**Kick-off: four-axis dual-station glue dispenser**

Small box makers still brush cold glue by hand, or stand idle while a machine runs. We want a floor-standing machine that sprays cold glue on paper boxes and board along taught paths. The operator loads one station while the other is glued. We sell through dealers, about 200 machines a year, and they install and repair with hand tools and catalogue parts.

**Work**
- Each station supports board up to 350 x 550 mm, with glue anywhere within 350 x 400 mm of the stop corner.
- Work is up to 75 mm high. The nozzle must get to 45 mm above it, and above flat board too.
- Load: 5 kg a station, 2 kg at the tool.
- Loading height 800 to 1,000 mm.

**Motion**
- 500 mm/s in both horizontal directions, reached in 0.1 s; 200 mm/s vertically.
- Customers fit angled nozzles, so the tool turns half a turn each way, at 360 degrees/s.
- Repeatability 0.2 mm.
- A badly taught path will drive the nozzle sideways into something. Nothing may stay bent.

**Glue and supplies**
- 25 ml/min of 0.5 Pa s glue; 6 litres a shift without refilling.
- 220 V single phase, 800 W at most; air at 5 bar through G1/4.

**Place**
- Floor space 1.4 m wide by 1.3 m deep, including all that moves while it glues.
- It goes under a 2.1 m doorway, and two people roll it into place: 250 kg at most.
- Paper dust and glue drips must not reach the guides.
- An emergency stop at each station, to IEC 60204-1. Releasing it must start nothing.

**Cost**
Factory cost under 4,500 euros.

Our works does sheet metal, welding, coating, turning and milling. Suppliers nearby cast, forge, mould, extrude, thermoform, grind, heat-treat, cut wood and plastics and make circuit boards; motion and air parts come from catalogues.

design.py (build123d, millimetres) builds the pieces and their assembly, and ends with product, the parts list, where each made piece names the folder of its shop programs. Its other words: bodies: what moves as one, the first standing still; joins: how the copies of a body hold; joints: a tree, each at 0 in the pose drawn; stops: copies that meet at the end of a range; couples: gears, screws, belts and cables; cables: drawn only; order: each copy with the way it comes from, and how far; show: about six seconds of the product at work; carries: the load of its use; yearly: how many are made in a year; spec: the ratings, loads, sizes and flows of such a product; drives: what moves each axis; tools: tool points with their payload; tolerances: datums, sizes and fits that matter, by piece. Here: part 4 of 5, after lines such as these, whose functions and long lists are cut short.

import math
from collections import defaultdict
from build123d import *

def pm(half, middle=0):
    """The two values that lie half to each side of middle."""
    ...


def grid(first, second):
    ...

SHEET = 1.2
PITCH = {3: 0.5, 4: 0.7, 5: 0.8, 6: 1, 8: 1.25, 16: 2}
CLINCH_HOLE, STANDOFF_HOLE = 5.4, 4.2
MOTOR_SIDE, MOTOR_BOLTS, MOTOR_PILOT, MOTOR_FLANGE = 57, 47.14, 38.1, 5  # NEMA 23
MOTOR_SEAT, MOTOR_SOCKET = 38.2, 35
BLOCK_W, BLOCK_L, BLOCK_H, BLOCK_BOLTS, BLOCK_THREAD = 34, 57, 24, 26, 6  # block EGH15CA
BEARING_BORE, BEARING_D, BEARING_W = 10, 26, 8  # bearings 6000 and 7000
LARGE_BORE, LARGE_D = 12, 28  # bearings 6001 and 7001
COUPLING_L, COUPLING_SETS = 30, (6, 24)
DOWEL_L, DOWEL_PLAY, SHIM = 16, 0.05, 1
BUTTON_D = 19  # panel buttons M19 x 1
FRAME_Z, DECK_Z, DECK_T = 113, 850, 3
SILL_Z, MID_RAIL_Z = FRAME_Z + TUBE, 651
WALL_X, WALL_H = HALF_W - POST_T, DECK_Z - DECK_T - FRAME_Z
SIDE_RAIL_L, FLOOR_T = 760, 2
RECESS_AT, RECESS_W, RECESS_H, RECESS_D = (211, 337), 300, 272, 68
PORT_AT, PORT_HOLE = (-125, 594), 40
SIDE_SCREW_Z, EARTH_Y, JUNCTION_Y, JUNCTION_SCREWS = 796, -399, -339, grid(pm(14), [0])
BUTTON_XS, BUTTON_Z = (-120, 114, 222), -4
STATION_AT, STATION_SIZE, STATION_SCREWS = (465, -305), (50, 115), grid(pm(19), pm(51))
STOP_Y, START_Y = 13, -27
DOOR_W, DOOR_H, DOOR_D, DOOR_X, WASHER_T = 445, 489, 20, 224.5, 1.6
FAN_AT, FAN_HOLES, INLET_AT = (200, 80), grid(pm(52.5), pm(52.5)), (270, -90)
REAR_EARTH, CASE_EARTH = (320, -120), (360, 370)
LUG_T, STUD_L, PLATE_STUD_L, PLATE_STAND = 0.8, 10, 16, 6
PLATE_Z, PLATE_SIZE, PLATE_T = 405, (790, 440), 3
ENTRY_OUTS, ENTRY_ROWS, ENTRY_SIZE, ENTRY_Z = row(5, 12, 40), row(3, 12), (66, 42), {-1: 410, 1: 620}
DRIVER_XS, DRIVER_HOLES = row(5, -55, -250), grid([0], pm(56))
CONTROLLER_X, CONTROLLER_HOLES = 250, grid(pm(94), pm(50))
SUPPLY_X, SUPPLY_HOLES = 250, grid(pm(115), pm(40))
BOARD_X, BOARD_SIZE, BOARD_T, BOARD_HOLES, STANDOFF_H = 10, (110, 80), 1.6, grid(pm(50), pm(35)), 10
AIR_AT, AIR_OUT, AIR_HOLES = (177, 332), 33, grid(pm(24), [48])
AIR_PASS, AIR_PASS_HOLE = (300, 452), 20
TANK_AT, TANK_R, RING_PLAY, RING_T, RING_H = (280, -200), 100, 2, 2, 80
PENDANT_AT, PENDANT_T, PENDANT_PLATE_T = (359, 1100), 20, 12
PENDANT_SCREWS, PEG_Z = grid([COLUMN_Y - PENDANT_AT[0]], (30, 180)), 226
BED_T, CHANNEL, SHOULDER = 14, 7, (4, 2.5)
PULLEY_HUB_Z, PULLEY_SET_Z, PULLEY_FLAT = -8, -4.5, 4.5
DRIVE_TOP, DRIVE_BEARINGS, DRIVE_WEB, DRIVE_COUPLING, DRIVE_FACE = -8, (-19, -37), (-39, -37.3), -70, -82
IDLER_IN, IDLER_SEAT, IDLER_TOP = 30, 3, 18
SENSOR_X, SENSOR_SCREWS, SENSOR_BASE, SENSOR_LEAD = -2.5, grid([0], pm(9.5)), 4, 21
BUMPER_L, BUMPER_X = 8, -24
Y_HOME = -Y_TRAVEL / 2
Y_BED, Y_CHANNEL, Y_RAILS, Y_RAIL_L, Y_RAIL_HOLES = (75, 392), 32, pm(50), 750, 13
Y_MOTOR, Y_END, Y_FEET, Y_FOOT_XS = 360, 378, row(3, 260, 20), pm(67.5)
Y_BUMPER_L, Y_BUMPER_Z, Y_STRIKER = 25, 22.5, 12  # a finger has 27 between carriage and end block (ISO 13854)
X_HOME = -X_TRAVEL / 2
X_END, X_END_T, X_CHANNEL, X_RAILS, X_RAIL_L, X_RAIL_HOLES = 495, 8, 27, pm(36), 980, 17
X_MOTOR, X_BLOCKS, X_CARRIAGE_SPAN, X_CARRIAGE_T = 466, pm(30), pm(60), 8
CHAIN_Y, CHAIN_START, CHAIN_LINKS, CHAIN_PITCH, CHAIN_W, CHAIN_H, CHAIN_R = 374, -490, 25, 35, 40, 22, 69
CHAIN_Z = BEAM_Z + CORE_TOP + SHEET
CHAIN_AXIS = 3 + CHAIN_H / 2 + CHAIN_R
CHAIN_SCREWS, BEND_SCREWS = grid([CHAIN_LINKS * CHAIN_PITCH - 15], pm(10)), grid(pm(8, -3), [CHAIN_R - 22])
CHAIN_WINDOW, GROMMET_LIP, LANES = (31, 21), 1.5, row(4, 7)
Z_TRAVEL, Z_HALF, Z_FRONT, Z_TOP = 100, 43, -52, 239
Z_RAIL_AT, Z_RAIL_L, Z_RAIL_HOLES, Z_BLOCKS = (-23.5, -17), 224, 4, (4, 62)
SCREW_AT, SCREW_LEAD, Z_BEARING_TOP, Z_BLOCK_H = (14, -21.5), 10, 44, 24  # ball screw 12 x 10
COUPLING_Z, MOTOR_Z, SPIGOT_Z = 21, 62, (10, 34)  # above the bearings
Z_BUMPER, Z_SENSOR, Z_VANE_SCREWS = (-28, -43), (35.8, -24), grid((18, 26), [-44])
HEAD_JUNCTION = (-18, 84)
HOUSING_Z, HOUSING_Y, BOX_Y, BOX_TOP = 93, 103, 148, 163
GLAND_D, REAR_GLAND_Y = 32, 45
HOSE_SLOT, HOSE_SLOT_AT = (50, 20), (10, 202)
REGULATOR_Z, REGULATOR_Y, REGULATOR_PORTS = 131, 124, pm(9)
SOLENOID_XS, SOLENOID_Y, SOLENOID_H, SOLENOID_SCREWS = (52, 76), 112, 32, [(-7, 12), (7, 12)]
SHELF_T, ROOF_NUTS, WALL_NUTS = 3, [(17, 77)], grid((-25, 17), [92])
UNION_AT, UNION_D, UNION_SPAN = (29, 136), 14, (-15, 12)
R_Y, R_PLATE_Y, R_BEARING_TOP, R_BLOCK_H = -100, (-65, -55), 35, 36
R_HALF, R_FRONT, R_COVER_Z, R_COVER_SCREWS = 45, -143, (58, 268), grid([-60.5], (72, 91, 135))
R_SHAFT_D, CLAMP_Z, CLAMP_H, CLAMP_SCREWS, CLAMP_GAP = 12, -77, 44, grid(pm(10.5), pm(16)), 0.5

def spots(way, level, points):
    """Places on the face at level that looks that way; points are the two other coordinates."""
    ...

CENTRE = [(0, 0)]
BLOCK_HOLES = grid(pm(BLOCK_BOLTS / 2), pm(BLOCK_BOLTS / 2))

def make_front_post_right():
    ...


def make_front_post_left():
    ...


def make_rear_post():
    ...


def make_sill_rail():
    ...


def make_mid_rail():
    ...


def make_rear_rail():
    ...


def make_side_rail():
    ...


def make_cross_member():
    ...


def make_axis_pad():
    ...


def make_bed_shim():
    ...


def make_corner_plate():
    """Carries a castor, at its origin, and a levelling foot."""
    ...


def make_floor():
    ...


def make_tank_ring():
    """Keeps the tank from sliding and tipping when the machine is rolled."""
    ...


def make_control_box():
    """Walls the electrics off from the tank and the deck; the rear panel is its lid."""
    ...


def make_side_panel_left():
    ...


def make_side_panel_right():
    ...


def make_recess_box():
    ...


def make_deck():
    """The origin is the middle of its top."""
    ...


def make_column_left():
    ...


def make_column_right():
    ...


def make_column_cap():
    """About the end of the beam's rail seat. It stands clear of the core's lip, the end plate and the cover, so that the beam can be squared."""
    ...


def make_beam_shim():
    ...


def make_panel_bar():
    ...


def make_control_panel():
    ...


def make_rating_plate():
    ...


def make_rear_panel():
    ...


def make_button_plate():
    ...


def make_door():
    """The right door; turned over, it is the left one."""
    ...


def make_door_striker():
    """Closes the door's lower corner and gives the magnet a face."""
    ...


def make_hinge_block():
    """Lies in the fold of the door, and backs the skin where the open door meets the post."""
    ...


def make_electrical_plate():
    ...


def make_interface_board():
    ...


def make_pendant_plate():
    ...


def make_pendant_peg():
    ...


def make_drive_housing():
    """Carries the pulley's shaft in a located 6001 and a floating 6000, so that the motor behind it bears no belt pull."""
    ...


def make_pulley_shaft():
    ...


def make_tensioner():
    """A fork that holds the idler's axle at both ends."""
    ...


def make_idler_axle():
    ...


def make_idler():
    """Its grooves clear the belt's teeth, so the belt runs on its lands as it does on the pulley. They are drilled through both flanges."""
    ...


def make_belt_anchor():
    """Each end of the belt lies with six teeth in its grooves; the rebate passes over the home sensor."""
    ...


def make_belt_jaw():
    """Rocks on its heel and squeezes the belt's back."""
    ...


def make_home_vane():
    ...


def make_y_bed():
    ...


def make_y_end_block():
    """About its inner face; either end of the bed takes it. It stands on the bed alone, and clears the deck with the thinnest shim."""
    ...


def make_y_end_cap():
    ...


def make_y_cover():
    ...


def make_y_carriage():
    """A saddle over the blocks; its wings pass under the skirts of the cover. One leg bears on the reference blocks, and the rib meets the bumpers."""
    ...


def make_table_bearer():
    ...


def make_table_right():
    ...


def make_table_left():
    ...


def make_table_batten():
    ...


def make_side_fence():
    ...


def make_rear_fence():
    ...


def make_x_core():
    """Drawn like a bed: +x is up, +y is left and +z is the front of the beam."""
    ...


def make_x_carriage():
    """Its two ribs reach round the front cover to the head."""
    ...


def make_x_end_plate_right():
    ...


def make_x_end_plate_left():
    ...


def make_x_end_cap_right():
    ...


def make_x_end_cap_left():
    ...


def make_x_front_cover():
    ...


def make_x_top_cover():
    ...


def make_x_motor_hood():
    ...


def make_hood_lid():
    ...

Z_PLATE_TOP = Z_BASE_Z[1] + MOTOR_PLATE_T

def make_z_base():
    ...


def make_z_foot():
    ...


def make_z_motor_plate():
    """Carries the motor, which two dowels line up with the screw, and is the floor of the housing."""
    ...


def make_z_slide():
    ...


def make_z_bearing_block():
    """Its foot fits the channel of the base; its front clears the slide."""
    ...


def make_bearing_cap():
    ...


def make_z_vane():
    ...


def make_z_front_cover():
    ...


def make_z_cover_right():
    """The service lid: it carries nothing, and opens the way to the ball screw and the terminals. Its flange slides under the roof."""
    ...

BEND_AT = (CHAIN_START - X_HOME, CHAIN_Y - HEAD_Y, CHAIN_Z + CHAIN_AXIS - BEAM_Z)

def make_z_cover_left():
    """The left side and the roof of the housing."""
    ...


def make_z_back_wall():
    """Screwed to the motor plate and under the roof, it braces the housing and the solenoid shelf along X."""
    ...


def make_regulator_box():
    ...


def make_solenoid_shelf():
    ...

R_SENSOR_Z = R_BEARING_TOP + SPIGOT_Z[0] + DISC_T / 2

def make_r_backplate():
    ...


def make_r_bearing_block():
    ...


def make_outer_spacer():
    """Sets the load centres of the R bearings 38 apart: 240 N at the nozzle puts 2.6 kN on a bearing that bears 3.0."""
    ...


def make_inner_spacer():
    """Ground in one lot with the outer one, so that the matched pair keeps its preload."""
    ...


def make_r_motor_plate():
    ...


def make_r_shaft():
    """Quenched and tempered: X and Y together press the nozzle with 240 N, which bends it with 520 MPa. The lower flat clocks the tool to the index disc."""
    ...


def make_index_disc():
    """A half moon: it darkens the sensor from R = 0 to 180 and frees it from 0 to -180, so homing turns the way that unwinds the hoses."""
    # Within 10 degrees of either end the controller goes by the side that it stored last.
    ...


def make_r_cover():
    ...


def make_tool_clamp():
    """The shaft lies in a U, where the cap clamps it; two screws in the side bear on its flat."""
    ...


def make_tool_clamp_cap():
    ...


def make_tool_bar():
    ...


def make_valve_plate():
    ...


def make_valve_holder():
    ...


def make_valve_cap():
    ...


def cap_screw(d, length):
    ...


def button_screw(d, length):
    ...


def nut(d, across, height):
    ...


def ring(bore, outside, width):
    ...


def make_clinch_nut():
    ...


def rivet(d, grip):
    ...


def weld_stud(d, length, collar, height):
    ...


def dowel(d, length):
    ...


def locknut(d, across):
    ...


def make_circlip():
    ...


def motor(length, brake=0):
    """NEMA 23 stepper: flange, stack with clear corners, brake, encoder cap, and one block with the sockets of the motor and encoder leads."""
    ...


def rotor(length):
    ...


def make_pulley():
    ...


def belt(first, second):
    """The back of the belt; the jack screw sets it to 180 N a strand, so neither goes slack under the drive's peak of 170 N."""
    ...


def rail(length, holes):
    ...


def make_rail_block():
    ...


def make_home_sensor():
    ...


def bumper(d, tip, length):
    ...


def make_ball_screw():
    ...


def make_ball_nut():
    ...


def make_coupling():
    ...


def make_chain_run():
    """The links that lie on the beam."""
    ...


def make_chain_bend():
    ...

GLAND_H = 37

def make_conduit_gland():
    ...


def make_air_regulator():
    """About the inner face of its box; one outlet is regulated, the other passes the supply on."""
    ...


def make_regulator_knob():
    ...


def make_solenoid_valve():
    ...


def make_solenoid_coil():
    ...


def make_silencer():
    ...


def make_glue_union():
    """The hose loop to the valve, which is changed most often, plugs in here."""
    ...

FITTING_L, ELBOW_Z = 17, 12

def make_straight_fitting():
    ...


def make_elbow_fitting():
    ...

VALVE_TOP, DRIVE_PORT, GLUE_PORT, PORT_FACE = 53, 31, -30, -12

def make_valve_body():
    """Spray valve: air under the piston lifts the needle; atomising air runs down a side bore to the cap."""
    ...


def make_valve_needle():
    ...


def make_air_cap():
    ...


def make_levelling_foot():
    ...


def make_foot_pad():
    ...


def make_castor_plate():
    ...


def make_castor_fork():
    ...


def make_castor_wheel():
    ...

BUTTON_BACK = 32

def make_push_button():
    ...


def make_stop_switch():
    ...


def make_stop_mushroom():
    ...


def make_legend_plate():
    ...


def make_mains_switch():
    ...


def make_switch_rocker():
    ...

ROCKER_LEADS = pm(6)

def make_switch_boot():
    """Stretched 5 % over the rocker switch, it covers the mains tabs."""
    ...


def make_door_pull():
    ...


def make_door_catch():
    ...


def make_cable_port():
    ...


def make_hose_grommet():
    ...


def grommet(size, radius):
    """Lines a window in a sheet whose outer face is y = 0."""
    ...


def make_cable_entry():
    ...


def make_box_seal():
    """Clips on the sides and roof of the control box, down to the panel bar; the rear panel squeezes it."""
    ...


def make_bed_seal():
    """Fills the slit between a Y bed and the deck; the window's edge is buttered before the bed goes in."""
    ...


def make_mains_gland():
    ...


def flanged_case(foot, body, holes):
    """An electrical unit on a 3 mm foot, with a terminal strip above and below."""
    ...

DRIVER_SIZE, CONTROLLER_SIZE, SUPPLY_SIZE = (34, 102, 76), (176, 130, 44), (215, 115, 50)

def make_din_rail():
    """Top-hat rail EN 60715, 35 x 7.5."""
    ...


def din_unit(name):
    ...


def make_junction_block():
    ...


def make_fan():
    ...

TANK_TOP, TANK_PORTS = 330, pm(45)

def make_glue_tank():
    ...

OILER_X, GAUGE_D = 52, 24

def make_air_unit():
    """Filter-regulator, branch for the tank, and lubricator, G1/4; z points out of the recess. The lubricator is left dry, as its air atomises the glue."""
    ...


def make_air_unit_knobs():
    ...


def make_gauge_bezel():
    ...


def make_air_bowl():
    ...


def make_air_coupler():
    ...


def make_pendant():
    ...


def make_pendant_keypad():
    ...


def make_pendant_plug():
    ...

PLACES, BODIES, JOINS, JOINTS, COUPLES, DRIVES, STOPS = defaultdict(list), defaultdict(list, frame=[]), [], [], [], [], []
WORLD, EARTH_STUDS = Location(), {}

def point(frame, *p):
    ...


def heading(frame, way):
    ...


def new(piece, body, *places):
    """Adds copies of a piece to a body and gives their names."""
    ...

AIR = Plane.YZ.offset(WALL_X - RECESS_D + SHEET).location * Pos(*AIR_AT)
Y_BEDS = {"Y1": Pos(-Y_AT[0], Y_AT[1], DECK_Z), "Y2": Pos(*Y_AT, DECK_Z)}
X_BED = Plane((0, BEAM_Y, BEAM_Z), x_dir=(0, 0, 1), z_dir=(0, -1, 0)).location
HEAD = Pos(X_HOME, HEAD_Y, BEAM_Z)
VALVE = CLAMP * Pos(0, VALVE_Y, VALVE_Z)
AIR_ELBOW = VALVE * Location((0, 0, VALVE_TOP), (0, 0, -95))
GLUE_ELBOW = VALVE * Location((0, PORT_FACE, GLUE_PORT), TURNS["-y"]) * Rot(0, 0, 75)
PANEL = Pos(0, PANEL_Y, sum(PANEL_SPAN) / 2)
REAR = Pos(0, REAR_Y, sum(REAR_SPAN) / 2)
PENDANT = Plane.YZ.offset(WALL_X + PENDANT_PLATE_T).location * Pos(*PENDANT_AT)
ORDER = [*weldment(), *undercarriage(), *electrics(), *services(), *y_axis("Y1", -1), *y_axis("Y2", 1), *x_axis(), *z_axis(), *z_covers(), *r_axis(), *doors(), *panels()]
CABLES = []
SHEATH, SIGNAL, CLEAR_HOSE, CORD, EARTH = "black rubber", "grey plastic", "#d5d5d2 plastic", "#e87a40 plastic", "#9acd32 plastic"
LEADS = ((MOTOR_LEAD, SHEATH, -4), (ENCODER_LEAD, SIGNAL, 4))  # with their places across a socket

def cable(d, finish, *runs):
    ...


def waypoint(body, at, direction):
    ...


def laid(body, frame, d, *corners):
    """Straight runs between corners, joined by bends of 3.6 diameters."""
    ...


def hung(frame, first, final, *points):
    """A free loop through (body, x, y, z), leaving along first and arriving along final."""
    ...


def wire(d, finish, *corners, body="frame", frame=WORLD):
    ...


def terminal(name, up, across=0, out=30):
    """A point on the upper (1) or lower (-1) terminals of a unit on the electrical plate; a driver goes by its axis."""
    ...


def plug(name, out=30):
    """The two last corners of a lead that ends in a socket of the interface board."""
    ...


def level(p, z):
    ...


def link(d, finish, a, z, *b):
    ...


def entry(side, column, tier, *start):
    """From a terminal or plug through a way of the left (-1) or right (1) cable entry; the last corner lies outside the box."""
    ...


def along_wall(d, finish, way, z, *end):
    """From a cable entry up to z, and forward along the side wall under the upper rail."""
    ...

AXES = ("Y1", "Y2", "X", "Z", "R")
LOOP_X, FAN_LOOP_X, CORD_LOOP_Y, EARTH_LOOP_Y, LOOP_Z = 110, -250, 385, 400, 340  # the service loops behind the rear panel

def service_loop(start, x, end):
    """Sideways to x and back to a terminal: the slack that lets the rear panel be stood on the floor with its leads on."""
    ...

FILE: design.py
def plate_wiring():
    inlet, mains = point(REAR, INLET_AT[0], 0, INLET_AT[1]), terminal("Terminal row", 1, 5)
    wire(7.5, SHEATH, (inlet[0], 470, inlet[2]), *service_loop((inlet[0], CORD_LOOP_Y, inlet[2]), LOOP_X, mains))
    link(6, SHEATH, terminal("Terminal row", -1, -35), 205, terminal("Circuit breaker", -1))
    link(6, SHEATH, terminal("Terminal row", 1, -35), 350, terminal("Contactor", 1, 8))
    link(6, SHEATH, terminal("Terminal row", -1, 0), 190, terminal("Control supply", -1))
    link(6, SHEATH, terminal("Contactor", -1, 0, 60), 190, terminal("48 V", -1, 80))
    for k, axis in enumerate(AXES):
        link(5, "red plastic", terminal("48 V", 1, 90 - 12 * k, 16), 386 - 6 * k, terminal(axis, -1, 0, 16))
        link(4, SIGNAL, terminal("controller", -1, 74 - 10 * k, 22), 450 - 5 * k, terminal(axis, -1, 0, 46))
    link(4, "red plastic", terminal("Control supply", 1, -10, 34), 388, terminal("controller", -1, -70, 34))
    link(4, "red plastic", terminal("Control supply", 1, 0, 46), 360, *plug("24 V", 46))
    link(3, "red plastic", terminal("Control supply", 1, 10, 70), 346, terminal("Safety relay", 1, 0, 70))
    link(3, SIGNAL, terminal("Safety relay", 1, -6, 55), 340, terminal("Contactor", 1, -10, 55))  # coil
    link(3, SIGNAL, terminal("Safety relay", -1, 0, 70), 210, terminal("Contactor", -1, 15, 70))  # mirror contact, in the reset loop
    link(3, SIGNAL, terminal("Safety relay", 1, -6, 94), 390, terminal("controller", -1, -20, 34))  # stop input
    link(4, "red plastic", terminal("Safety relay", 1, 0, 82), 380, *plug("loads", 76))
    link(3, SIGNAL, terminal("Z", -1, 0, 66), 462, *plug("Z driver", 70))  # brake contact
    link(5, SIGNAL, terminal("controller", -1, 0, 36), 440, *plug("controller", 58))
    fan, source = point(REAR, FAN_AT[0] - 60, -20, FAN_AT[1] - 45), terminal("Control supply", 1, -10, 86)
    wire(3, SHEATH, *service_loop(fan, FAN_LOOP_X, source))


def earth_wiring():
    link(3.5, EARTH, terminal("Terminal row", -1, 40), 210, point(EARTH_STUDS["control box"], 0, 0, 0))
    rear, end = point(REAR, REAR_EARTH[0], -STUD_L, REAR_EARTH[1]), terminal("Terminal row", 1, 40)
    wire(3.5, EARTH, rear, *service_loop((rear[0], EARTH_LOOP_Y, rear[2]), LOOP_X, end))
    x, y, z = point(EARTH_STUDS["control panel"], 0, 0, 0)
    wire(3.5, EARTH, (x, y, z), (x, y + 30, z), (x, y + 30, SIDE_SCREW_Z), (460, y + 30, SIDE_SCREW_Z), (460, EARTH_Y, SIDE_SCREW_Z), (WALL_X - 10, EARTH_Y, SIDE_SCREW_Z))
    for s, hand in zip(pm(1), ("left", "right")):
        door, wall = (point(EARTH_STUDS[f"{hand} {part}"], 0, 0, 0) for part in ("door", "wall"))
        slack = [(hand + " door", s * 385, -395, 380), ("frame", s * 380, -360, 250), ("frame", s * 435, -362, 262)]
        cable(3.5, EARTH, hung(WORLD, (0, 1, 0), (s, 0, 0), (hand + " door", *door), *slack, ("frame", *wall)))


def panel_wiring():
    def to_panel(d, finish, name, up, across, column, tier, x, depth):
        end = point(PANEL, x, depth, BUTTON_Z)
        along_wall(d, finish, entry(-1, column, tier, terminal(name, up, across, ENTRY_OUTS[column])), 690 + 8 * column, (x, -335 + 9 * tier, end[2]), end)

    reset, purge, pause = BUTTON_XS
    to_panel(6, SHEATH, "Circuit breaker", 1, 0, 3, 0, ROCKER_LEADS[0], 24)
    to_panel(6, SHEATH, "Terminal row", 1, -15, 1, 0, ROCKER_LEADS[1], 24)
    to_panel(3, SIGNAL, "Safety relay", 1, 6, 2, 0, reset, BUTTON_BACK - 1)
    to_panel(3, SIGNAL, "controller", -1, -50, 0, 2, purge, BUTTON_BACK - 1)
    to_panel(3, SIGNAL, "controller", -1, -40, 1, 2, pause, BUTTON_BACK - 1)
    junction, under = WALL_X - 14, DECK_Z + SHEET - BUTTON_BACK
    for y, lane, z in ((STATION_AT[1] + STOP_Y, JUNCTION_Y + 14, 800), (STATION_AT[1] + START_Y, JUNCTION_Y - 2, 800)):
        wire(3, SIGNAL, (-STATION_AT[0], y, under), (-STATION_AT[0], y, z), (400, lane, z), (junction, lane, z))
        wire(3, SIGNAL, (STATION_AT[0], y, under), (STATION_AT[0], y, z + 5), (430, y + 10, z + 5), (430, lane - 8, z), (junction, lane - 8, z))
    for y, z, name, column in ((JUNCTION_Y + 8, 722, "Safety relay", 4), (JUNCTION_Y - 8, 712, "controller", 1)):
        way = entry(1, column, 2, terminal(name, 1, 6, ENTRY_OUTS[column]))
        along_wall(4, SIGNAL, way, z, (way[-1][0], y, 792), (junction, y, 792))


def up_column(way, x, lane):
    """The last corner of way is moved under the right column, and the line rises inside it."""
    *start, (_, y, z) = way
    return [*start, (x, y, z), (x, 395 + lane, z), (x, 395 + lane, 900), (x, CHAIN_Y + lane, 1300)]


def through_chain(d, finish, way, layer, lane, *on_head, then=()):
    """Up the column, along the chain and round its bend, in the inner (0) or outer (1) layer."""
    x, r = (483, 475)[layer], CHAIN_R + (-5, 2)[layer]
    floor, centre = CHAIN_Z + CHAIN_AXIS - r, HEAD * Pos(BEND_AT[0], BEND_AT[1] + lane, BEND_AT[2])
    fixed = laid("frame", WORLD, d, *up_column(way, x, lane), (x, CHAIN_Y + lane, floor), (CHAIN_START + CHAIN_LINKS * CHAIN_PITCH, CHAIN_Y + lane, floor))
    bend = [waypoint("head", point(centre, -r * math.sin(a), 0, -r * math.cos(a)), Vector(-math.cos(a), 0, math.sin(a))) for a in (k * math.pi / 4 for k in range(4))]
    cable(d, finish, fixed, bend, laid("head", HEAD, d, (BEND_AT[0], BEND_AT[1] + lane, BEND_AT[2] + r), (on_head[0], BEND_AT[1] + lane, BEND_AT[2] + r), *on_head[1:]), *then)


def conduit(x=0):
    """The arch from the gland on the housing to the gland on the front box."""
    return hung(HEAD, (0, 0, 1), (0, 0, -1), ("head", x, REAR_GLAND_Y, Z_TOP + GLAND_H), ("head", x + 24, 62, 395), ("head", x + 40, -8, 456), ("Z slide", x + 12, -80, 400), ("Z slide", x, R_Y, R_COVER_Z[1] + GLAND_H))


HOSE_LOOP = hung(HEAD, (0, 0, 1), (0, 1, 0), ("head", 52, 120, 290), ("head", 92, 50, 352), ("head", 185, -55, 200), ("head", 238, -70, -105), ("Z slide", 215, -115, -225),
                 ("Z slide", 150, -235, -308), ("tool", -22, -278, -232), ("tool", -2, -130, -235))[1:-1]


def hose_loop(start, lie, end, final, near):
    """From the top of the head, in a loop that lets the tool drop and turn, to a fitting of the valve; lie is the hose's place in the bundle."""
    loop = [(body, *point(HEAD.inverse(), *at)) for body, at, _ in HOSE_LOOP]
    way = hung(HEAD, (0, 0, 1), final, ("head", *start), *loop, *(("tool", *p) for p in near), ("tool", *point(HEAD.inverse() * end, 0, 0, 0)))
    for k, (body, at, along) in enumerate(HOSE_LOOP, 1):
        section = Plane(at, x_dir=Vector(*along).cross(Vector(-1, -1, 0)), z_dir=along)
        way[k] = waypoint(body, section.from_local_coords(lie), section.z_dir)
    return way


def cable_tie(piece, body, at, direction):
    ORDER.append({"put": new(piece, body, Plane(at, z_dir=direction).location), "in_place": "tied"})


def from_driver(axis, tier):
    """The motor (0) or encoder (1) lead of an axis, out of the control box."""
    column = AXES[::-1].index(axis)
    return entry(1, column, tier, terminal(axis, 1, 6 - 12 * tier, ENTRY_OUTS[column]))


def from_board(name, side, column, tier):
    return entry(side, column, tier, *plug(name, ENTRY_OUTS[column] + PLATE_T - STANDOFF_H)[::-1])


def axis_wiring():
    socket_out, socket_z, beam_x = MOTOR_SIDE / 2 + 6, DRIVE_FACE - MOTOR_SOCKET, 467.5
    jx, jy = HEAD_JUNCTION
    jz, z_socket = Z_PLATE_TOP + 14, Z_PLATE_TOP + MOTOR_SOCKET
    rear_gland, front_gland = Z_TOP + GLAND_H, R_COVER_Z[1] + GLAND_H
    for tier, (d, finish, across) in enumerate(LEADS):
        for k, (name, bed) in enumerate(Y_BEDS.items()):
            x, y, z = point(bed, across, Y_MOTOR - socket_out, socket_z)
            along_wall(d, finish, from_driver(name, tier), 690 - 10 * k, (x, 260 + 18 * k + 9 * tier, z), (x, y, z))
        x, y, z = point(X_BED, -across, X_MOTOR - socket_out + 2, socket_z + 6)
        lane = LANES[3 - tier]
        wire(d, finish, *up_column(from_driver("X", tier), beam_x, lane), (beam_x, CHAIN_Y + lane, z), (x, CHAIN_Y + lane, z), (x, y, z))
        lane, x, inside = LANES[tier], SCREW_AT[0] + across, -6 + 6.5 * tier
        y, r_socket = BEND_AT[1] + lane, (across, R_Y - socket_out + 2, R_BEARING_TOP + MOTOR_Z + MOTOR_SOCKET + 6)
        through_chain(d, finish, from_driver("Z", tier), 0, lane, x, (x, y, z_socket), (x, SCREW_AT[1] + socket_out, z_socket))
        through_chain(d, finish, from_driver("R", tier), 1, lane, 34, (34, y, 160), (inside, REAR_GLAND_Y, 160), (inside, REAR_GLAND_Y, rear_gland),
                      then=[conduit(inside)[1:-1], laid("Z slide", HEAD, d, (inside, R_Y, front_gland), (inside, R_Y, 240), level(r_socket, 195), r_socket)])
    for k, (name, bed) in enumerate(Y_BEDS.items()):
        x, y, z = point(bed, SENSOR_X, Y_HOME - 13, 2 - CHANNEL)
        along_wall(2.5, SIGNAL, from_board(name, -1, 4 - k, 1), 722 - 8 * k, (x, y - 11, 750), (x, y - 11, z), (x, y, z))
    (x, y, z), lane = point(X_BED, SENSOR_X, -X_HOME - 13, 2 - CHANNEL), LANES[1]
    wire(2.5, SIGNAL, *up_column(from_board("X", 1, 2, 2), beam_x, lane), (beam_x, CHAIN_Y + lane, z), (x + 11, CHAIN_Y + lane, z), (x + 11, y, z), (x, y, z))
    through_chain(6, SIGNAL, from_board("head", 1, 3, 2), 0, LANES[2], jx, (jx, BEND_AT[1] + LANES[2], jz))
    cable(2.5, SIGNAL, laid("head", HEAD, 2.5, (jx - 12, jy, jz), (jx - 12, jy, 175), (5, REAR_GLAND_Y, 190), (5, REAR_GLAND_Y, rear_gland)), conduit(5)[1:-1],
          laid("Z slide", HEAD, 2.5, (5, R_Y, front_gland), (5, R_Y, 235), (37, -70, 195), (37, -67, R_SENSOR_Z), (13, -67, R_SENSOR_Z)))
    on_head = {"body": "head", "frame": HEAD}
    wire(2.5, SIGNAL, (Z_SENSOR[0], Z_SENSOR[1] + 13, 94), (32, 44, 94), (32, 44, 135), (jx + 16, jy - 4, 135), (jx + 16, jy - 4, jz), **on_head)
    wire(3, SHEATH, (SCREW_AT[0], SCREW_AT[1] + 26, 177), (SCREW_AT[0], 25, 177), (jx - 6, jy - 4, 177), (jx - 6, jy - 4, jz), **on_head)
    for k, x in enumerate(SOLENOID_XS):
        wire(3, SHEATH, (x, SOLENOID_Y - 50, 282), (x, 48, 282), (49, 48, 232 - 4 * k), (49, 90, 215 - 4 * k), (49, 120, 198 + 4 * k), (26, 120, 198 + 4 * k), (26, jy, 198 + 4 * k), (jx + 7 + 5 * k, jy, 170), (jx + 7 + 5 * k, jy, jz), **on_head)
    cable(28, "#2c2e33 plastic", conduit())
    cable_tie("Conduit tie", *conduit()[0])


def air_and_glue():
    back, (y, z) = WALL_X - RECESS_D, AIR_PASS
    on_frame = lambda first, *points: hung(WORLD, first, (-1, 0, 0), *(("frame", *p) for p in points))
    through_chain(6, CLEAR_HOSE, [(back + 5, y + 3.5, z), (400, y + 3.5, z), (400, y + 3.5, 530), (back, y + 3.5, 530)], 0, LANES[3], 4, (4, 62, 165), (4, 62, REGULATOR_Z), (4, BOX_Y - SHEET - 38, REGULATOR_Z))
    CABLES[-1]["through"][:1] = on_frame((0, 1, 0), point(AIR, OILER_X + 58, 0, AIR_OUT), (470, 316, 295), (482, 215, 214), (488, 90, 310), (480, 170, 432), (462, y - 25, z), (back + 5, y + 3.5, z))
    air_port, glue_port = ((TANK_AT[0] + x, TANK_AT[1], SILL_Z + FLOOR_T + TANK_TOP) for x in TANK_PORTS[::-1])
    branch = point(AIR, OILER_X / 2, 16, AIR_OUT)
    wire(6, CLEAR_HOSE, branch, level(branch, z), (branch[0], y - 3.5, z), (395, y - 3.5, z), (395, 200, z), (395, 200, 530), level(air_port, 530), air_port)
    outlet = Z_TOP + SHELF_T + SOLENOID_H + FITTING_L
    below, above = ((*UNION_AT, Z_TOP + SHELF_T + z) for z in UNION_SPAN)
    through_chain(6, CLEAR_HOSE, [glue_port, level(glue_port, 560), (back, glue_port[1], 560)], 1, LANES[3], 10, level(below, 200), below)
    cable(6, CLEAR_HOSE, hose_loop(above, (-3, 0), GLUE_ELBOW * Pos(FITTING_L, 0, ELBOW_Z), heading(GLUE_ELBOW, "-x"), [(8, -192, -230), (14, -141, -266)]))
    for x, port, sag in zip(SOLENOID_XS, REGULATOR_PORTS, ([], [("head", 32, 124, 186), ("head", 64, 100, 160), ("head", 90, 84, 182)])):
        cable(6, CLEAR_HOSE, hung(HEAD, (0, 0, 1), (0, 0, 1), ("head", port, REGULATOR_Y, REGULATOR_Z + 28), *sag, ("head", x, SOLENOID_Y, Z_TOP + SHELF_T - FITTING_L)))
    cable(4, SHEATH, hose_loop((SOLENOID_XS[0], SOLENOID_Y, outlet), (0, 4), VALVE * Pos(0, PORT_FACE - FITTING_L, DRIVE_PORT), (0, 1, 0), [(-14, -215, -205)]))
    cable(6, CLEAR_HOSE, hose_loop((SOLENOID_XS[1], SOLENOID_Y, outlet), (3, 0), AIR_ELBOW * Pos(FITTING_L, 0, ELBOW_Z), heading(AIR_ELBOW, "-x"), []))
    cable_tie("Hose tie", *HOSE_LOOP[2])


def pendant_cord():
    plug_end, joint_at, socket_end = (514, -41, 490), (514, -72, 522), (514, -100, 551)
    along = Vector(*socket_end) - Vector(*plug_end)
    on_frame = lambda first, final, *points: hung(WORLD, first, final, *(("frame", *p) for p in points))
    cable(7, CORD, on_frame((0, 0, -1), along, point(PENDANT, 0, -42, 8), (510, 350, 800), (508, 340, 490), (494, 300, 310), (492, 240, 222), (490, 130, 218), (492, 76, 270), (508, 62, 375), plug_end))
    wire(18, CORD, plug_end, joint_at)
    wire(20, SHEATH, joint_at, socket_end)
    way = entry(1, 0, 2, terminal("controller", 1, -20, ENTRY_OUTS[0]))
    cable(6, SHEATH, on_frame(along, (-1, 0, 0), socket_end, (WALL_X + 4, *PORT_AT)), laid("frame", WORLD, 6, (WALL_X - 5, *PORT_AT), (way[-1][0], *PORT_AT), *way[::-1]))


for harness in (plate_wiring, earth_wiring, panel_wiring, axis_wiring, air_and_glue, pendant_cord):
    harness()

# ---------------------------------------------------------------- bill of materials
STEEL, SHEET_STEEL, ALLOY, PROFILE = "mild steel S235", "steel DC01", "aluminium 6061-T6", "aluminium 6063-T6"
GREY, BLUE, ORANGE, BLACK_ALLOY = "#9a9ca2 paint", "#5fb4dc paint", "#d0703c plastic", "black anodised"
BLACK, FITTING_BLUE = "black plastic", "#2f62c8 plastic"
STANDARDS = {"Cap screw": "ISO4762", "Button screw": "ISO7380", "Countersunk screw": "ISO10642", "Set screw": "ISO4026", "Hexagon bolt": "ISO4017"}


def made(material, finish, *names):
    return {name: {"folder": name.lower().replace(" ", "_"), "material": material, "finish": finish} for name in names}


def bought(name, finish=None, grams=None, threads=None, material=None):
    return {key: value for key, value in {"bought": name, "finish": finish, "grams": grams, "threads": threads, "material": material}.items() if value}


def threads(way, level, points, d, depth, pitch=None, male=False):
    return [{"male": male, "d": d, "pitch": pitch or PITCH[d], "from": point(spot, 0, 0, 0), "to": point(spot, 0, 0, -depth)} for spot in spots(way, level, points)]


def stud(d, length, pitch=None, top=0):
    return threads("+z", top, CENTRE, d, length, pitch, True)


GUIDE = "profile rail guide size 15, rail EGR15U with blocks EGH15CA"
BELT_MOTOR = "closed-loop stepper motor NEMA 23, 2.2 N m, 4 A, with 1000-line encoder"
Z_MOTOR = "closed-loop stepper motor NEMA 23, 1.2 N m, 4 A, with 1000-line encoder and 24 V power-off brake 1 N m"
R_MOTOR = "closed-loop stepper motor NEMA 23, 1.2 N m, 4 A, with 1000-line encoder"
BALL_SCREW, SPINDLE_BEARING = "ball screw 12 x 10 with flanged nut and wipers, ends machined", "angular-contact ball bearing 7000, 10 x 26 x 8, sealed"
CHAIN, CASTOR, FOOT = "cable chain 18 x 28, R70, with end brackets", "swivel castor, 75 mm nylon wheel, 100 kg", "levelling foot M16 x 100 with rubber pad"
SPRAY_VALVE, SOLENOID = "pneumatic needle spray valve for cold glue, 0.8 nozzle", "3/2 solenoid valve M5, 24 V 3 W"
AIR_UNIT, TEACH_PENDANT = "filter-regulator-lubricator G1/4 with gauge, bracket and couplers", "teach pendant 24 V with cord and plug"
STOP_BUTTON, ROCKER = "emergency stop button M19, two NC contacts", "rocker switch KCD4, two-pole, 250 V 16 A"
R_BEARING = "angular-contact ball bearing 7001, 12 x 28 x 8, 30 degrees, sealed, matched"

PIECES = {
    **made(STEEL, GREY, "Sill rail", "Mid rail", "Rear rail", "Side rail", "Cross member", "Axis pad", "Corner plate", "Column left", "Column right", "Column cap",
           "Panel bar"),
    **made(SHEET_STEEL, GREY, "Front post left", "Front post right", "Rear post", "Floor", "Side panel left", "Side panel right", "Recess box", "Deck", "Rear panel",
           "Control box", "Tank ring"),
    **made(SHEET_STEEL, BLUE, "Control panel", "Button plate", "Door", "Y end cap", "Y cover", "X end cap left", "X end cap right", "X front cover", "X top cover",
           "Hood lid", "Z front cover", "Z cover left", "Z cover right", "Z back wall", "Regulator box", "R cover"),
    **made(STEEL, BLUE, "Hinge block", "Door striker", "X motor hood"),
    **made(SHEET_STEEL, "zinc steel", "Electrical plate", "Home vane", "Z vane", "Bearing cap"),
    **made(SHEET_STEEL, "black paint", "Solenoid shelf"),
    **made("steel C45", "blackened steel", "Pulley shaft"),
    **made("stainless steel 304", "stainless steel", "Bed shim", "Beam shim"),
    **made("aluminium 5052-H32", BLACK_ALLOY, "Rating plate"),
    **made("phenolic laminate", ORANGE, "Table left", "Table right", "Pendant plate"),
    **made("stainless steel 303", "stainless steel", "Pendant peg", "Idler axle", "Outer spacer", "Inner spacer"),
    **made("alloy steel 42CrMo4", "nickel", "R shaft"),
    **made(PROFILE, "aluminium", "Y bed", "X core", "Y carriage"),
    **made(ALLOY, "aluminium", "Idler", "Belt anchor", "Belt jaw", "Y end block", "Table bearer", "Table batten", "Side fence", "Rear fence", "X carriage",
           "X end plate left", "X end plate right", "Z base", "Z foot", "Z motor plate", "Z slide", "Z bearing block", "R backplate", "R bearing block", "R motor plate",
           "Tool clamp", "Tool clamp cap", "Tool bar", "Valve plate", "Valve cap", "Tensioner", "Drive housing"),
    **made(ALLOY, BLACK_ALLOY, "Index disc", "Valve holder"),
    **made("FR4", "green plastic", "Interface board"),
    **{name: bought(f"{STANDARDS[kind]} {size}", "zinc steel") for name in PLACES for kind, _, size in [name.rpartition(" ")] if kind in STANDARDS},
    "Earth screw": bought("ISO7380 M4x12"),
    "Earth nut": bought("ISO4032 M4"),
    "Nut M16": bought("ISO4032 M16"),
    "Nut M6": bought("ISO4032 M6"),
    "Washer M8": bought("ISO7089 M8"),
    "Dowel 3x16": bought("ISO2338 3x16"),
    "Dowel 6x16": bought("ISO2338 6x16"),
    "Weld nut M16": bought("hexagon weld nut DIN 929 M16", GREY, 30, threads("-z", 0, CENTRE, 16, 13), STEEL),
    "Clinch nut M4": bought("CLINCH M4"),
    "Standoff M3x10": bought("STANDOFF M3x10"),
    "Rivet": bought("RIVET 2x2"),
    "Catch rivet": bought("RIVET 3x6"),
    "Earth stud": bought("weld stud ISO 13918 PT M4 x 10", "steel", 1, stud(4, STUD_L - LUG_T, top=STUD_L), STEEL),
    "Plate stud": bought("weld-on spacer stud M6 x 10 with collar 16 x 6", "steel", 11, stud(6, PLATE_STUD_L - PLATE_STAND, top=PLATE_STUD_L), STEEL),
    "Earth lug": bought("ring terminal M4 for 1.5 mm2", "tin", material="copper"),
    "Cord stop": bought("cable clamp ring for 6 mm cord", BLACK, 2),
    "Slot grommet": bought("rubber grommet for a 50 x 20 slot", "black rubber", 3, material="rubber"),
    "Chain grommet": bought("rubber grommet for a 31 x 21 window", "black rubber", 2, material="rubber"),
    "Cable entry": bought("snap-in cable entry plate with 15 membranes, for a 66 x 42 window", "black rubber", 15, material="rubber"),
    "Box seal": bought("clip-on edge seal for 1.2 mm sheet, 1770 long", "black rubber", 90, material="rubber EPDM"),
    "Bed seal": bought("polyurethane joint sealant, 6 ml", "grey rubber", 7, material="rubber"),
    "Switch boot": bought("insulating terminal boot for rocker switch KCD4", "black rubber", 8, material="rubber"),
    "Hose tie": bought("cable tie 2.5 x 100", "white plastic", 0.3, material="PA6"),
    "Conduit tie": bought("cable tie 3.6 x 150", "white plastic", 0.6, material="PA6"),
    "Hinge pin": bought("ISO2338 6x40"),
    "Door washer": bought("NYLON M6"),
    "Circlip": bought("internal circlip DIN 472 28 x 1.2", "blackened steel", 2, material="spring steel"),
    "Idler shim": bought("shim washer 8 x 10 x 1", "stainless steel", 0.2),
    "Pulley bearing inner": bought("BEARING 6001"),
    "Pulley bearing outer": bought("BEARING 6001"),
    "Drive bearing inner": bought("BEARING 6000"),
    "Drive bearing outer": bought("BEARING 6000"),
    "Idler bearing inner": bought("BEARING 688"),
    "Idler bearing outer": bought("BEARING 688"),
    "Spindle bearing inner": bought(SPINDLE_BEARING, "steel", 6),
    "Spindle bearing outer": bought(SPINDLE_BEARING, "steel", 13),
    "Bearing locknut": bought("self-locking bearing nut M10 x 1", "blackened steel", 6, threads("-z", 0, CENTRE, 10, 8, 1)),
    "R bearing inner": bought(R_BEARING, "steel", 7),
    "R bearing outer": bought(R_BEARING, "steel", 14),
    "R locknut": bought("self-locking bearing nut M12 x 1", "blackened steel", 7, threads("-z", 0, CENTRE, R_SHAFT_D, 8, 1)),
    "Belt motor": bought(BELT_MOTOR, "black paint", 900),
    "Belt motor rotor": bought(BELT_MOTOR, "steel", 300),
    "Z motor": bought(Z_MOTOR, "black paint", 950),
    "Z motor rotor": bought(Z_MOTOR, "steel", 200),
    "R motor": bought(R_MOTOR, "black paint", 620),
    "R motor rotor": bought(R_MOTOR, "steel", 200),
    "Pulley": bought("timing pulley HTD 3M, 24 teeth, 10 bore", "aluminium", 22, threads("+y", 9, [(0, PULLEY_SET_Z)], 4, 4)),
    "X belt": bought("toothed belt HTD 3M, 3 mm pitch, 15 wide, steel cord, 1935 long", "black rubber", 75, material="TPU"),
    "Y belt": bought("toothed belt HTD 3M, 3 mm pitch, 15 wide, steel cord, 1488 long", "black rubber", 58, material="TPU"),
    "X rail": bought(GUIDE, "steel", 1220),
    "Y rail": bought(GUIDE, "steel", 940),
    "Z rail": bought(GUIDE, "steel", 275),
    "Rail block": bought(GUIDE, "steel", 150, threads("+z", BLOCK_H, BLOCK_HOLES, 4, BLOCK_THREAD)),
    "Home sensor": bought("slotted optical home switch, 24 V NPN, with lead", BLACK, 5),
    "Bumper": bought("polyurethane buffer 12 x 8, 90 Shore A, with M4 stud", "black rubber", 3, stud(4, 6)),
    "Y bumper": bought("polyurethane buffer 15 x 25, 90 Shore A, with M4 stud", "black rubber", 7, stud(4, 6)),
    "Ball screw": bought(BALL_SCREW, "steel", 150, stud(BEARING_BORE, 10.5, 1, SPIGOT_Z[0])),
    "Ball nut": bought(BALL_SCREW, "steel", 110),
    "Coupling": bought("flexible shaft coupling 25 x 30, bores 8 and 8, without backlash, 4 N m", "aluminium", 32, threads("+y", 12.5, grid([0], COUPLING_SETS), 4, 8.5)),
    "Chain run": bought(CHAIN, BLACK, 400, material="PA6"),
    "Chain bend": bought(CHAIN, BLACK, 120, threads("+x", -Z_HALF - SHEET - BEND_AT[0], BEND_SCREWS, 4, 8), "PA6"),
    "Conduit gland": bought("conduit gland M32 for 28.5 corrugated conduit", BLACK, 25, stud(GLAND_D, 9, 1.5)),
    "Gland nut M32": bought("gland locknut M32 x 1.5", BLACK, 5, threads("-z", 0, CENTRE, GLAND_D, 6, 1.5)),
    "Air regulator": bought("panel air regulator 0.5 to 2.5 bar", "aluminium", 130, threads("+y", 12, CENTRE, 30, 12, 1.5, True)),
    "Regulator knob": bought("regulator knob with panel nut M30", BLACK, 60, threads("-z", 0, CENTRE, 30, 12, 1.5)),
    "Solenoid valve": bought(SOLENOID, "aluminium", 70, threads("-z", 0, CENTRE, 5, 6) + threads("+z", SOLENOID_H, CENTRE, 5, 6) + threads("+z", SOLENOID_H + 14, [(0, 26)], 5, 6)),
    "Solenoid coil": bought(SOLENOID, BLACK, 60),
    "Silencer": bought("exhaust throttle with silencer M5", "nickel", 10, stud(5, 4)),
    "Straight fitting": bought("push-in fitting M5 for 4 mm tube, straight, metal", "nickel", 5, stud(5, 4)),
    "Outlet fitting": bought("push-in fitting M5 for 6 mm tube, straight, metal", "nickel", 5, stud(5, 4)),
    "Glue union": bought("push-in bulkhead union for 6 mm tube, M14 x 1", "nickel", 18, stud(UNION_D, 12, 1)),
    "Union nut": bought("panel nut M14 x 1", "nickel", 3, threads("-z", 0, CENTRE, UNION_D, 4, 1)),
    "Inlet fitting": bought("push-in fitting M5 for 6 mm tube, straight", FITTING_BLUE, 5, stud(5, 4)),
    "Air elbow": bought("push-in swivel elbow M5 for 6 mm tube, metal", "nickel", 8, stud(5, 4)),
    "Glue elbow": bought("push-in swivel elbow M5 for 6 mm tube", FITTING_BLUE, 6, stud(5, 4)),
    "Valve body": bought(SPRAY_VALVE, BLACK_ALLOY, 140, threads("-y", PORT_FACE, grid([0], (DRIVE_PORT, GLUE_PORT)), 5, 5) + threads("+z", VALVE_TOP, CENTRE, 5, 5)),
    "Valve needle": bought(SPRAY_VALVE, "stainless steel", 4),
    "Valve spring": bought(SPRAY_VALVE, "stainless steel", 1),
    "Air cap": bought(SPRAY_VALVE, "stainless steel", 10),
    "Levelling foot": bought(FOOT, "zinc steel", 480, stud(16, 93, top=135)),
    "Foot pad": bought(FOOT, "black rubber", 30),
    "Castor plate": bought(CASTOR, "zinc steel", 220),
    "Castor fork": bought(CASTOR, "zinc steel", 300),
    "Castor wheel": bought(CASTOR, "#d6cf9a plastic", 130),
    "Push button": bought("metal push button M19, 24 V", "stainless steel", 25, stud(BUTTON_D, 14, 1)),
    "Start button": bought("black push button M19, 24 V", BLACK, 25, stud(BUTTON_D, 14, 1)),
    "Stop switch": bought(STOP_BUTTON, "#f0a81e plastic", 25, stud(BUTTON_D, 14, 1)),
    "Stop mushroom": bought(STOP_BUTTON, "#d8303c plastic", 8),
    "Button nut": bought("panel nut M19 x 1", "nickel", 4, threads("-z", 0, CENTRE, BUTTON_D, 3, 1)),
    "Legend plate": bought("legend holder for 19 mm buttons", BLACK, 1),
    "Mains switch": bought(ROCKER, BLACK, 14, material="PA6"),
    "Switch rocker": bought(ROCKER, "#d8303c plastic", 2),
    "Door pull": bought("snap-in recessed pull 120 x 46", "#c4c6ca plastic", 25, material="ABS"),
    "Door catch": bought("double magnetic door catch", "white plastic", 25),
    "Hose grommet": bought("rubber grommet for a 20 hole", "black rubber", 2, material="rubber"),
    "Cable port": bought("rubber grommet for a 40 hole", "black rubber", 8, material="rubber"),
    "Mains gland": bought("GLAND M16"),
    "Gland nut M16": bought("ISO4035 M16x1.5"),
    "Stepper driver": bought("closed-loop stepper driver 24 to 50 V, 6 A peak, with alarm and brake outputs", "black paint", 280),
    "Motion controller": bought("dispensing motion controller, five pulse axes, 24 V 10 W", "dark grey paint", 650),
    "Motor supply": bought("enclosed power supply 220 V to 48 V, 600 W", "aluminium", 1300),
    "DIN rail": bought("top-hat rail EN 60715 35 x 7.5", "zinc steel", 150),
    "Control supply": bought("clip-on power supply 220 V to 24 V, 60 W", "light grey plastic", 330),
    "Contactor": bought("clip-on contactor 9 A, coil 24 V, with NC mirror contact", "dark grey plastic", 350),
    "Safety relay": bought("clip-on two-channel safety relay 24 V, monitored manual reset, three NO contacts", "yellow plastic", 190),
    "Circuit breaker": bought("clip-on two-pole circuit breaker C6, 220 V", "white plastic", 220),
    "Terminal row": bought("clip-on terminal blocks 2.5 mm2 with earth terminals", "grey plastic", 160),
    "Junction block": bought("terminal block, ten poles at 3.5 pitch, with M4 inserts", BLACK, 20, threads("-z", 0, JUNCTION_SCREWS, 4, 10)),
    "Fan": bought("fan 120 x 25, 24 V 3 W, with M4 inserts", BLACK, 160, threads("-z", 0, FAN_HOLES, 4, 25)),
    "Glue tank": bought("pressure tank 8 l, 4 bar, with regulator, relief valve, venting air cock, outlet cock and dip tube", "stainless steel", 6500),
    "Air unit": bought(AIR_UNIT, "aluminium", 380),
    "Air unit knob": bought(AIR_UNIT, BLACK, 70),
    "Oiler knob": bought(AIR_UNIT, BLACK, 4),
    "Gauge bezel": bought(AIR_UNIT, BLACK, 6),
    "Air bowl": bought(AIR_UNIT, "clear", 20),
    "Air coupler": bought(AIR_UNIT, FITTING_BLUE, 30),
    "Pendant": bought(TEACH_PENDANT, "#55585e plastic", 380),
    "Pendant keypad": bought(TEACH_PENDANT, "#c9d3dc plastic", 10),
    "Pendant plug": bought(TEACH_PENDANT, "#e87a40 plastic", 20),
}
PIECES["R shaft"]["threads"] = stud(R_SHAFT_D, 10.5, 1, SPIGOT_Z[0])
PIECES["Pendant peg"]["threads"] = stud(5, 9.8, top=-2)
PIECES["Pendant plate"]["threads"] = threads("+x", PENDANT_PLATE_T, [(0, PEG_Z)], 5, PENDANT_PLATE_T)


def copies(name, piece):
    return [place * piece for place in PLACES[name]]


if __name__ == "__main__":
    assembly = Compound(children=[
        *copies("Sill rail", make_sill_rail()),  # Sill rail
        *copies("Mid rail", make_mid_rail()),  # Mid rail
        *copies("Rear rail", make_rear_rail()),  # Rear rail
        *copies("Side rail", make_side_rail()),  # Side rail
        *copies("Cross member", make_cross_member()),  # Cross member
        *copies("Axis pad", make_axis_pad()),  # Axis pad
        *copies("Corner plate", make_corner_plate()),  # Corner plate
        *copies("Column left", make_column_left()),  # Column left
        *copies("Column right", make_column_right()),  # Column right
        *copies("Column cap", make_column_cap()),  # Column cap
        *copies("Panel bar", make_panel_bar()),  # Panel bar
        *copies("Front post left", make_front_post_left()),  # Front post left
        *copies("Front post right", make_front_post_right()),  # Front post right
        *copies("Rear post", make_rear_post()),  # Rear post
        *copies("Floor", make_floor()),  # Floor
        *copies("Side panel left", make_side_panel_left()),  # Side panel left
        *copies("Side panel right", make_side_panel_right()),  # Side panel right
        *copies("Recess box", make_recess_box()),  # Recess box
        *copies("Deck", make_deck()),  # Deck
        *copies("Rear panel", make_rear_panel()),  # Rear panel
        *copies("Control box", make_control_box()),  # Control box
        *copies("Tank ring", make_tank_ring()),  # Tank ring
        *copies("Bed shim", make_bed_shim()),  # Bed shim
        *copies("Beam shim", make_beam_shim()),  # Beam shim
        *copies("Control panel", make_control_panel()),  # Control panel
        *copies("Button plate", make_button_plate()),  # Button plate
        *copies("Door", make_door()),  # Door
        *copies("Y end cap", make_y_end_cap()),  # Y end cap
        *copies("Y cover", make_y_cover()),  # Y cover
        *copies("X end cap left", make_x_end_cap_left()),  # X end cap left
        *copies("X end cap right", make_x_end_cap_right()),  # X end cap right
        *copies("X front cover", make_x_front_cover()),  # X front cover
        *copies("X top cover", make_x_top_cover()),  # X top cover
        *copies("X motor hood", make_x_motor_hood()),  # X motor hood
        *copies("Hood lid", make_hood_lid()),  # Hood lid
        *copies("Z front cover", make_z_front_cover()),  # Z front cover
        *copies("Z cover left", make_z_cover_left()),  # Z cover left
        *copies("Z cover right", make_z_cover_right()),  # Z cover right

        *copies("Z back wall", make_z_back_wall()),  # Z back wall
        *copies("Regulator box", make_regulator_box()),  # Regulator box
        *copies("R cover", make_r_cover()),  # R cover
        *copies("Hinge block", make_hinge_block()),  # Hinge block
        *copies("Door striker", make_door_striker()),  # Door striker
        *copies("Electrical plate", make_electrical_plate()),  # Electrical plate
        *copies("Home vane", make_home_vane()),  # Home vane
        *copies("Z vane", make_z_vane()),  # Z vane
        *copies("Bearing cap", make_bearing_cap()),  # Bearing cap
        *copies("Solenoid shelf", make_solenoid_shelf()),  # Solenoid shelf
        *copies("Tensioner", make_tensioner()),  # Tensioner
        *copies("Drive housing", make_drive_housing()),  # Drive housing
        *copies("Pulley shaft", make_pulley_shaft()),  # Pulley shaft
        *copies("Rating plate", make_rating_plate()),  # Rating plate
        *copies("Table left", make_table_left()),  # Table left
        *copies("Table right", make_table_right()),  # Table right
        *copies("Pendant plate", make_pendant_plate()),  # Pendant plate
        *copies("Pendant peg", make_pendant_peg()),  # Pendant peg
        *copies("Idler axle", make_idler_axle()),  # Idler axle
        *copies("R shaft", make_r_shaft()),  # R shaft
        *copies("Outer spacer", make_outer_spacer()),  # Outer spacer
        *copies("Inner spacer", make_inner_spacer()),  # Inner spacer
        *copies("Y bed", make_y_bed()),  # Y bed
        *copies("X core", make_x_core()),  # X core
        *copies("Y carriage", make_y_carriage()),  # Y carriage
        *copies("Idler", make_idler()),  # Idler
        *copies("Belt anchor", make_belt_anchor()),  # Belt anchor
        *copies("Belt jaw", make_belt_jaw()),  # Belt jaw
        *copies("Y end block", make_y_end_block()),  # Y end block
        *copies("Table bearer", make_table_bearer()),  # Table bearer
        *copies("Table batten", make_table_batten()),  # Table batten
        *copies("Side fence", make_side_fence()),  # Side fence
        *copies("Rear fence", make_rear_fence()),  # Rear fence
        *copies("X carriage", make_x_carriage()),  # X carriage
        *copies("X end plate left", make_x_end_plate_left()),  # X end plate left
        *copies("X end plate right", make_x_end_plate_right()),  # X end plate right
        *copies("Z base", make_z_base()),  # Z base
        *copies("Z foot", make_z_foot()),  # Z foot
        *copies("Z motor plate", make_z_motor_plate()),  # Z motor plate
        *copies("Z slide", make_z_slide()),  # Z slide
        *copies("Z bearing block", make_z_bearing_block()),  # Z bearing block
        *copies("R backplate", make_r_backplate()),  # R backplate
        *copies("R bearing block", make_r_bearing_block()),  # R bearing block
        *copies("R motor plate", make_r_motor_plate()),  # R motor plate
        *copies("Tool clamp", make_tool_clamp()),  # Tool clamp
        *copies("Tool clamp cap", make_tool_clamp_cap()),  # Tool clamp cap
        *copies("Tool bar", make_tool_bar()),  # Tool bar
        *copies("Valve plate", make_valve_plate()),  # Valve plate
        *copies("Valve cap", make_valve_cap()),  # Valve cap
        *copies("Index disc", make_index_disc()),  # Index disc
        *copies("Valve holder", make_valve_holder()),  # Valve holder
        *copies("Interface board", make_interface_board()),  # Interface board
        *copies("Earth screw", button_screw(4, 12)),  # Earth screw
        *copies("Earth nut", nut(4, 7, 3.2)),  # Earth nut
        *copies("Nut M16", nut(16, 24, 14.8)),  # Nut M16
        *copies("Nut M6", nut(6, 10, 5.2)),  # Nut M6
        *copies("Washer M8", ring(8.4, 16, WASHER_T)),  # Washer M8
        *copies("Dowel 3x16", dowel(3, DOWEL_L)),  # Dowel 3x16
        *copies("Dowel 6x16", dowel(6, DOWEL_L)),  # Dowel 6x16
        *copies("Weld nut M16", nut(16, 24, 13)),  # Weld nut M16
        *copies("Clinch nut M4", make_clinch_nut()),  # Clinch nut M4
        *copies("Standoff M3x10", ring(3, STANDOFF_HOLE, STANDOFF_H)),  # Standoff M3x10
        *copies("Rivet", rivet(2, 2)),  # Rivet
        *copies("Catch rivet", rivet(3, 6)),  # Catch rivet
        *copies("Earth stud", weld_stud(4, STUD_L, 5.5, LUG_T)),  # Earth stud
        *copies("Plate stud", weld_stud(6, PLATE_STUD_L, 16, PLATE_STAND)),  # Plate stud
        *copies("Earth lug", ring(4.3, 8, LUG_T)),  # Earth lug
        *copies("Cord stop", ring(6, 16, 6)),  # Cord stop
        *copies("Slot grommet", grommet(HOSE_SLOT, None)),  # Slot grommet
        *copies("Chain grommet", grommet(CHAIN_WINDOW, 3)),  # Chain grommet
        *copies("Cable entry", make_cable_entry()),  # Cable entry
        *copies("Box seal", make_box_seal()),  # Box seal
        *copies("Bed seal", make_bed_seal()),  # Bed seal
        *copies("Switch boot", make_switch_boot()),  # Switch boot
        *copies("Hose tie", ring(12, 14.4, 2.5)),  # Hose tie
        *copies("Conduit tie", ring(28, 31, 3.6)),  # Conduit tie
        *copies("Hinge pin", dowel(6, 40)),  # Hinge pin
        *copies("Door washer", ring(6.4, 12, WASHER_T)),  # Door washer
        *copies("Circlip", make_circlip()),  # Circlip
        *copies("Idler shim", ring(8.05, 10, 1)),  # Idler shim
        *copies("Pulley bearing inner", ring(LARGE_BORE, 17, BEARING_W)),  # Pulley bearing inner
        *copies("Pulley bearing outer", ring(17.06, LARGE_D, BEARING_W)),  # Pulley bearing outer
        *copies("Drive bearing inner", ring(BEARING_BORE, 15, BEARING_W)),  # Drive bearing inner
        *copies("Drive bearing outer", ring(15.06, BEARING_D, BEARING_W)),  # Drive bearing outer
        *copies("Idler bearing inner", ring(8, 10.6, 5)),  # Idler bearing inner
        *copies("Idler bearing outer", ring(11, 16, 5)),  # Idler bearing outer
        *copies("Spindle bearing inner", ring(BEARING_BORE, 15, BEARING_W)),  # Spindle bearing inner
        *copies("Spindle bearing outer", ring(15.06, BEARING_D, BEARING_W)),  # Spindle bearing outer
        *copies("Bearing locknut", locknut(BEARING_BORE, 16)),  # Bearing locknut
        *copies("R bearing inner", ring(R_SHAFT_D, 17, BEARING_W)),  # R bearing inner
        *copies("R bearing outer", ring(17.06, LARGE_D, BEARING_W)),  # R bearing outer
        *copies("R locknut", locknut(R_SHAFT_D, 17)),  # R locknut
        *copies("Belt motor", motor(76)),  # Belt motor
        *copies("Belt motor rotor", rotor(76)),  # Belt motor rotor
        *copies("Z motor", motor(56, 30)),  # Z motor
        *copies("Z motor rotor", rotor(56)),  # Z motor rotor
        *copies("R motor", motor(56)),  # R motor
        *copies("R motor rotor", rotor(56)),  # R motor rotor
        *copies("Pulley", make_pulley()),  # Pulley
        *copies("X belt", belt(IDLER_IN - X_END, X_MOTOR)),  # X belt
        *copies("Y belt", belt(IDLER_IN - Y_END, Y_MOTOR)),  # Y belt
        *copies("X rail", rail(X_RAIL_L, X_RAIL_HOLES)),  # X rail
        *copies("Y rail", rail(Y_RAIL_L, Y_RAIL_HOLES)),  # Y rail
        *copies("Z rail", rail(Z_RAIL_L, Z_RAIL_HOLES)),  # Z rail
        *copies("Rail block", make_rail_block()),  # Rail block
        *copies("Home sensor", make_home_sensor()),  # Home sensor
        *copies("Bumper", bumper(12, 10, BUMPER_L)),  # Bumper
        *copies("Y bumper", bumper(15, Y_STRIKER, Y_BUMPER_L)),  # Y bumper
        *copies("Ball screw", make_ball_screw()),  # Ball screw
        *copies("Ball nut", make_ball_nut()),  # Ball nut
        *copies("Coupling", make_coupling()),  # Coupling
        *copies("Chain run", make_chain_run()),  # Chain run
        *copies("Chain bend", make_chain_bend()),  # Chain bend
        *copies("Conduit gland", make_conduit_gland()),  # Conduit gland
        *copies("Gland nut M32", nut(GLAND_D, 38, 6)),  # Gland nut M32
        *copies("Air regulator", make_air_regulator()),  # Air regulator
        *copies("Regulator knob", make_regulator_knob()),  # Regulator knob
        *copies("Solenoid valve", make_solenoid_valve()),  # Solenoid valve
        *copies("Solenoid coil", make_solenoid_coil()),  # Solenoid coil
        *copies("Silencer", make_silencer()),  # Silencer
        *copies("Straight fitting", make_straight_fitting()),  # Straight fitting
        *copies("Outlet fitting", make_straight_fitting()),  # Outlet fitting
        *copies("Glue union", make_glue_union()),  # Glue union
        *copies("Union nut", nut(UNION_D, 17, 4)),  # Union nut
        *copies("Inlet fitting", make_straight_fitting()),  # Inlet fitting
        *copies("Air elbow", make_elbow_fitting()),  # Air elbow
        *copies("Glue elbow", make_elbow_fitting()),  # Glue elbow
        *copies("Valve body", make_valve_body()),  # Valve body
        *copies("Valve needle", make_valve_needle()),  # Valve needle
        *copies("Valve spring", ring(6.4, 8, 9)),  # Valve spring
        *copies("Air cap", make_air_cap()),  # Air cap
        *copies("Levelling foot", make_levelling_foot()),  # Levelling foot
        *copies("Foot pad", make_foot_pad()),  # Foot pad
        *copies("Castor plate", make_castor_plate()),  # Castor plate
        *copies("Castor fork", make_castor_fork()),  # Castor fork
        *copies("Castor wheel", make_castor_wheel()),  # Castor wheel
        *copies("Push button", make_push_button()),  # Push button
        *copies("Start button", make_push_button()),  # Start button
        *copies("Stop switch", make_stop_switch()),  # Stop switch
        *copies("Stop mushroom", make_stop_mushroom()),  # Stop mushroom
        *copies("Button nut", nut(BUTTON_D, 22, 3)),  # Button nut
        *copies("Legend plate", make_legend_plate()),  # Legend plate
        *copies("Mains switch", make_mains_switch()),  # Mains switch
        *copies("Switch rocker", make_switch_rocker()),  # Switch rocker
        *copies("Door pull", make_door_pull()),  # Door pull
        *copies("Door catch", make_door_catch()),  # Door catch
        *copies("Hose grommet", make_hose_grommet()),  # Hose grommet
        *copies("Cable port", make_cable_port()),  # Cable port
        *copies("Mains gland", make_mains_gland()),  # Mains gland
        *copies("Gland nut M16", nut(16, 24, 8)),  # Gland nut M16
        *copies("Stepper driver", flanged_case((34, 120), DRIVER_SIZE, DRIVER_HOLES)),  # Stepper driver
        *copies("Motion controller", flanged_case((200, 118), CONTROLLER_SIZE, CONTROLLER_HOLES)),  # Motion controller
        *copies("Motor supply", flanged_case((242, 103), SUPPLY_SIZE, SUPPLY_HOLES)),  # Motor supply
        *copies("DIN rail", make_din_rail()),  # DIN rail
        *copies("Control supply", din_unit("Control supply")),  # Control supply
        *copies("Contactor", din_unit("Contactor")),  # Contactor
        *copies("Safety relay", din_unit("Safety relay")),  # Safety relay
        *copies("Circuit breaker", din_unit("Circuit breaker")),  # Circuit breaker
        *copies("Terminal row", din_unit("Terminal row")),  # Terminal row
        *copies("Junction block", make_junction_block()),  # Junction block
        *copies("Fan", make_fan()),  # Fan
        *copies("Glue tank", make_glue_tank()),  # Glue tank
        *copies("Air unit", make_air_unit()),  # Air unit
        *copies("Air unit knob", make_air_unit_knobs()),  # Air unit knob
        *copies("Oiler knob", ring(3, 17, 12)),  # Oiler knob
        *copies("Gauge bezel", make_gauge_bezel()),  # Gauge bezel
        *copies("Air bowl", make_air_bowl()),  # Air bowl
        *copies("Air coupler", make_air_coupler()),  # Air coupler
        *copies("Pendant", make_pendant()),  # Pendant
        *copies("Pendant keypad", make_pendant_keypad()),  # Pendant keypad
        *copies("Pendant plug", make_pendant_plug()),  # Pendant plug
        *copies("Button screw M3x6", button_screw(3, 6)),  # Button screw M3x6
        *copies("Button screw M3x12", button_screw(3, 12)),  # Button screw M3x12
        *copies("Button screw M4x8", button_screw(4, 8)),  # Button screw M4x8
        *copies("Button screw M4x12", button_screw(4, 12)),  # Button screw M4x12
        *copies("Cap screw M3x8", cap_screw(3, 8)),  # Cap screw M3x8
        *copies("Cap screw M3x10", cap_screw(3, 10)),  # Cap screw M3x10
        *copies("Cap screw M3x12", cap_screw(3, 12)),  # Cap screw M3x12
        *copies("Cap screw M3x20", cap_screw(3, 20)),  # Cap screw M3x20
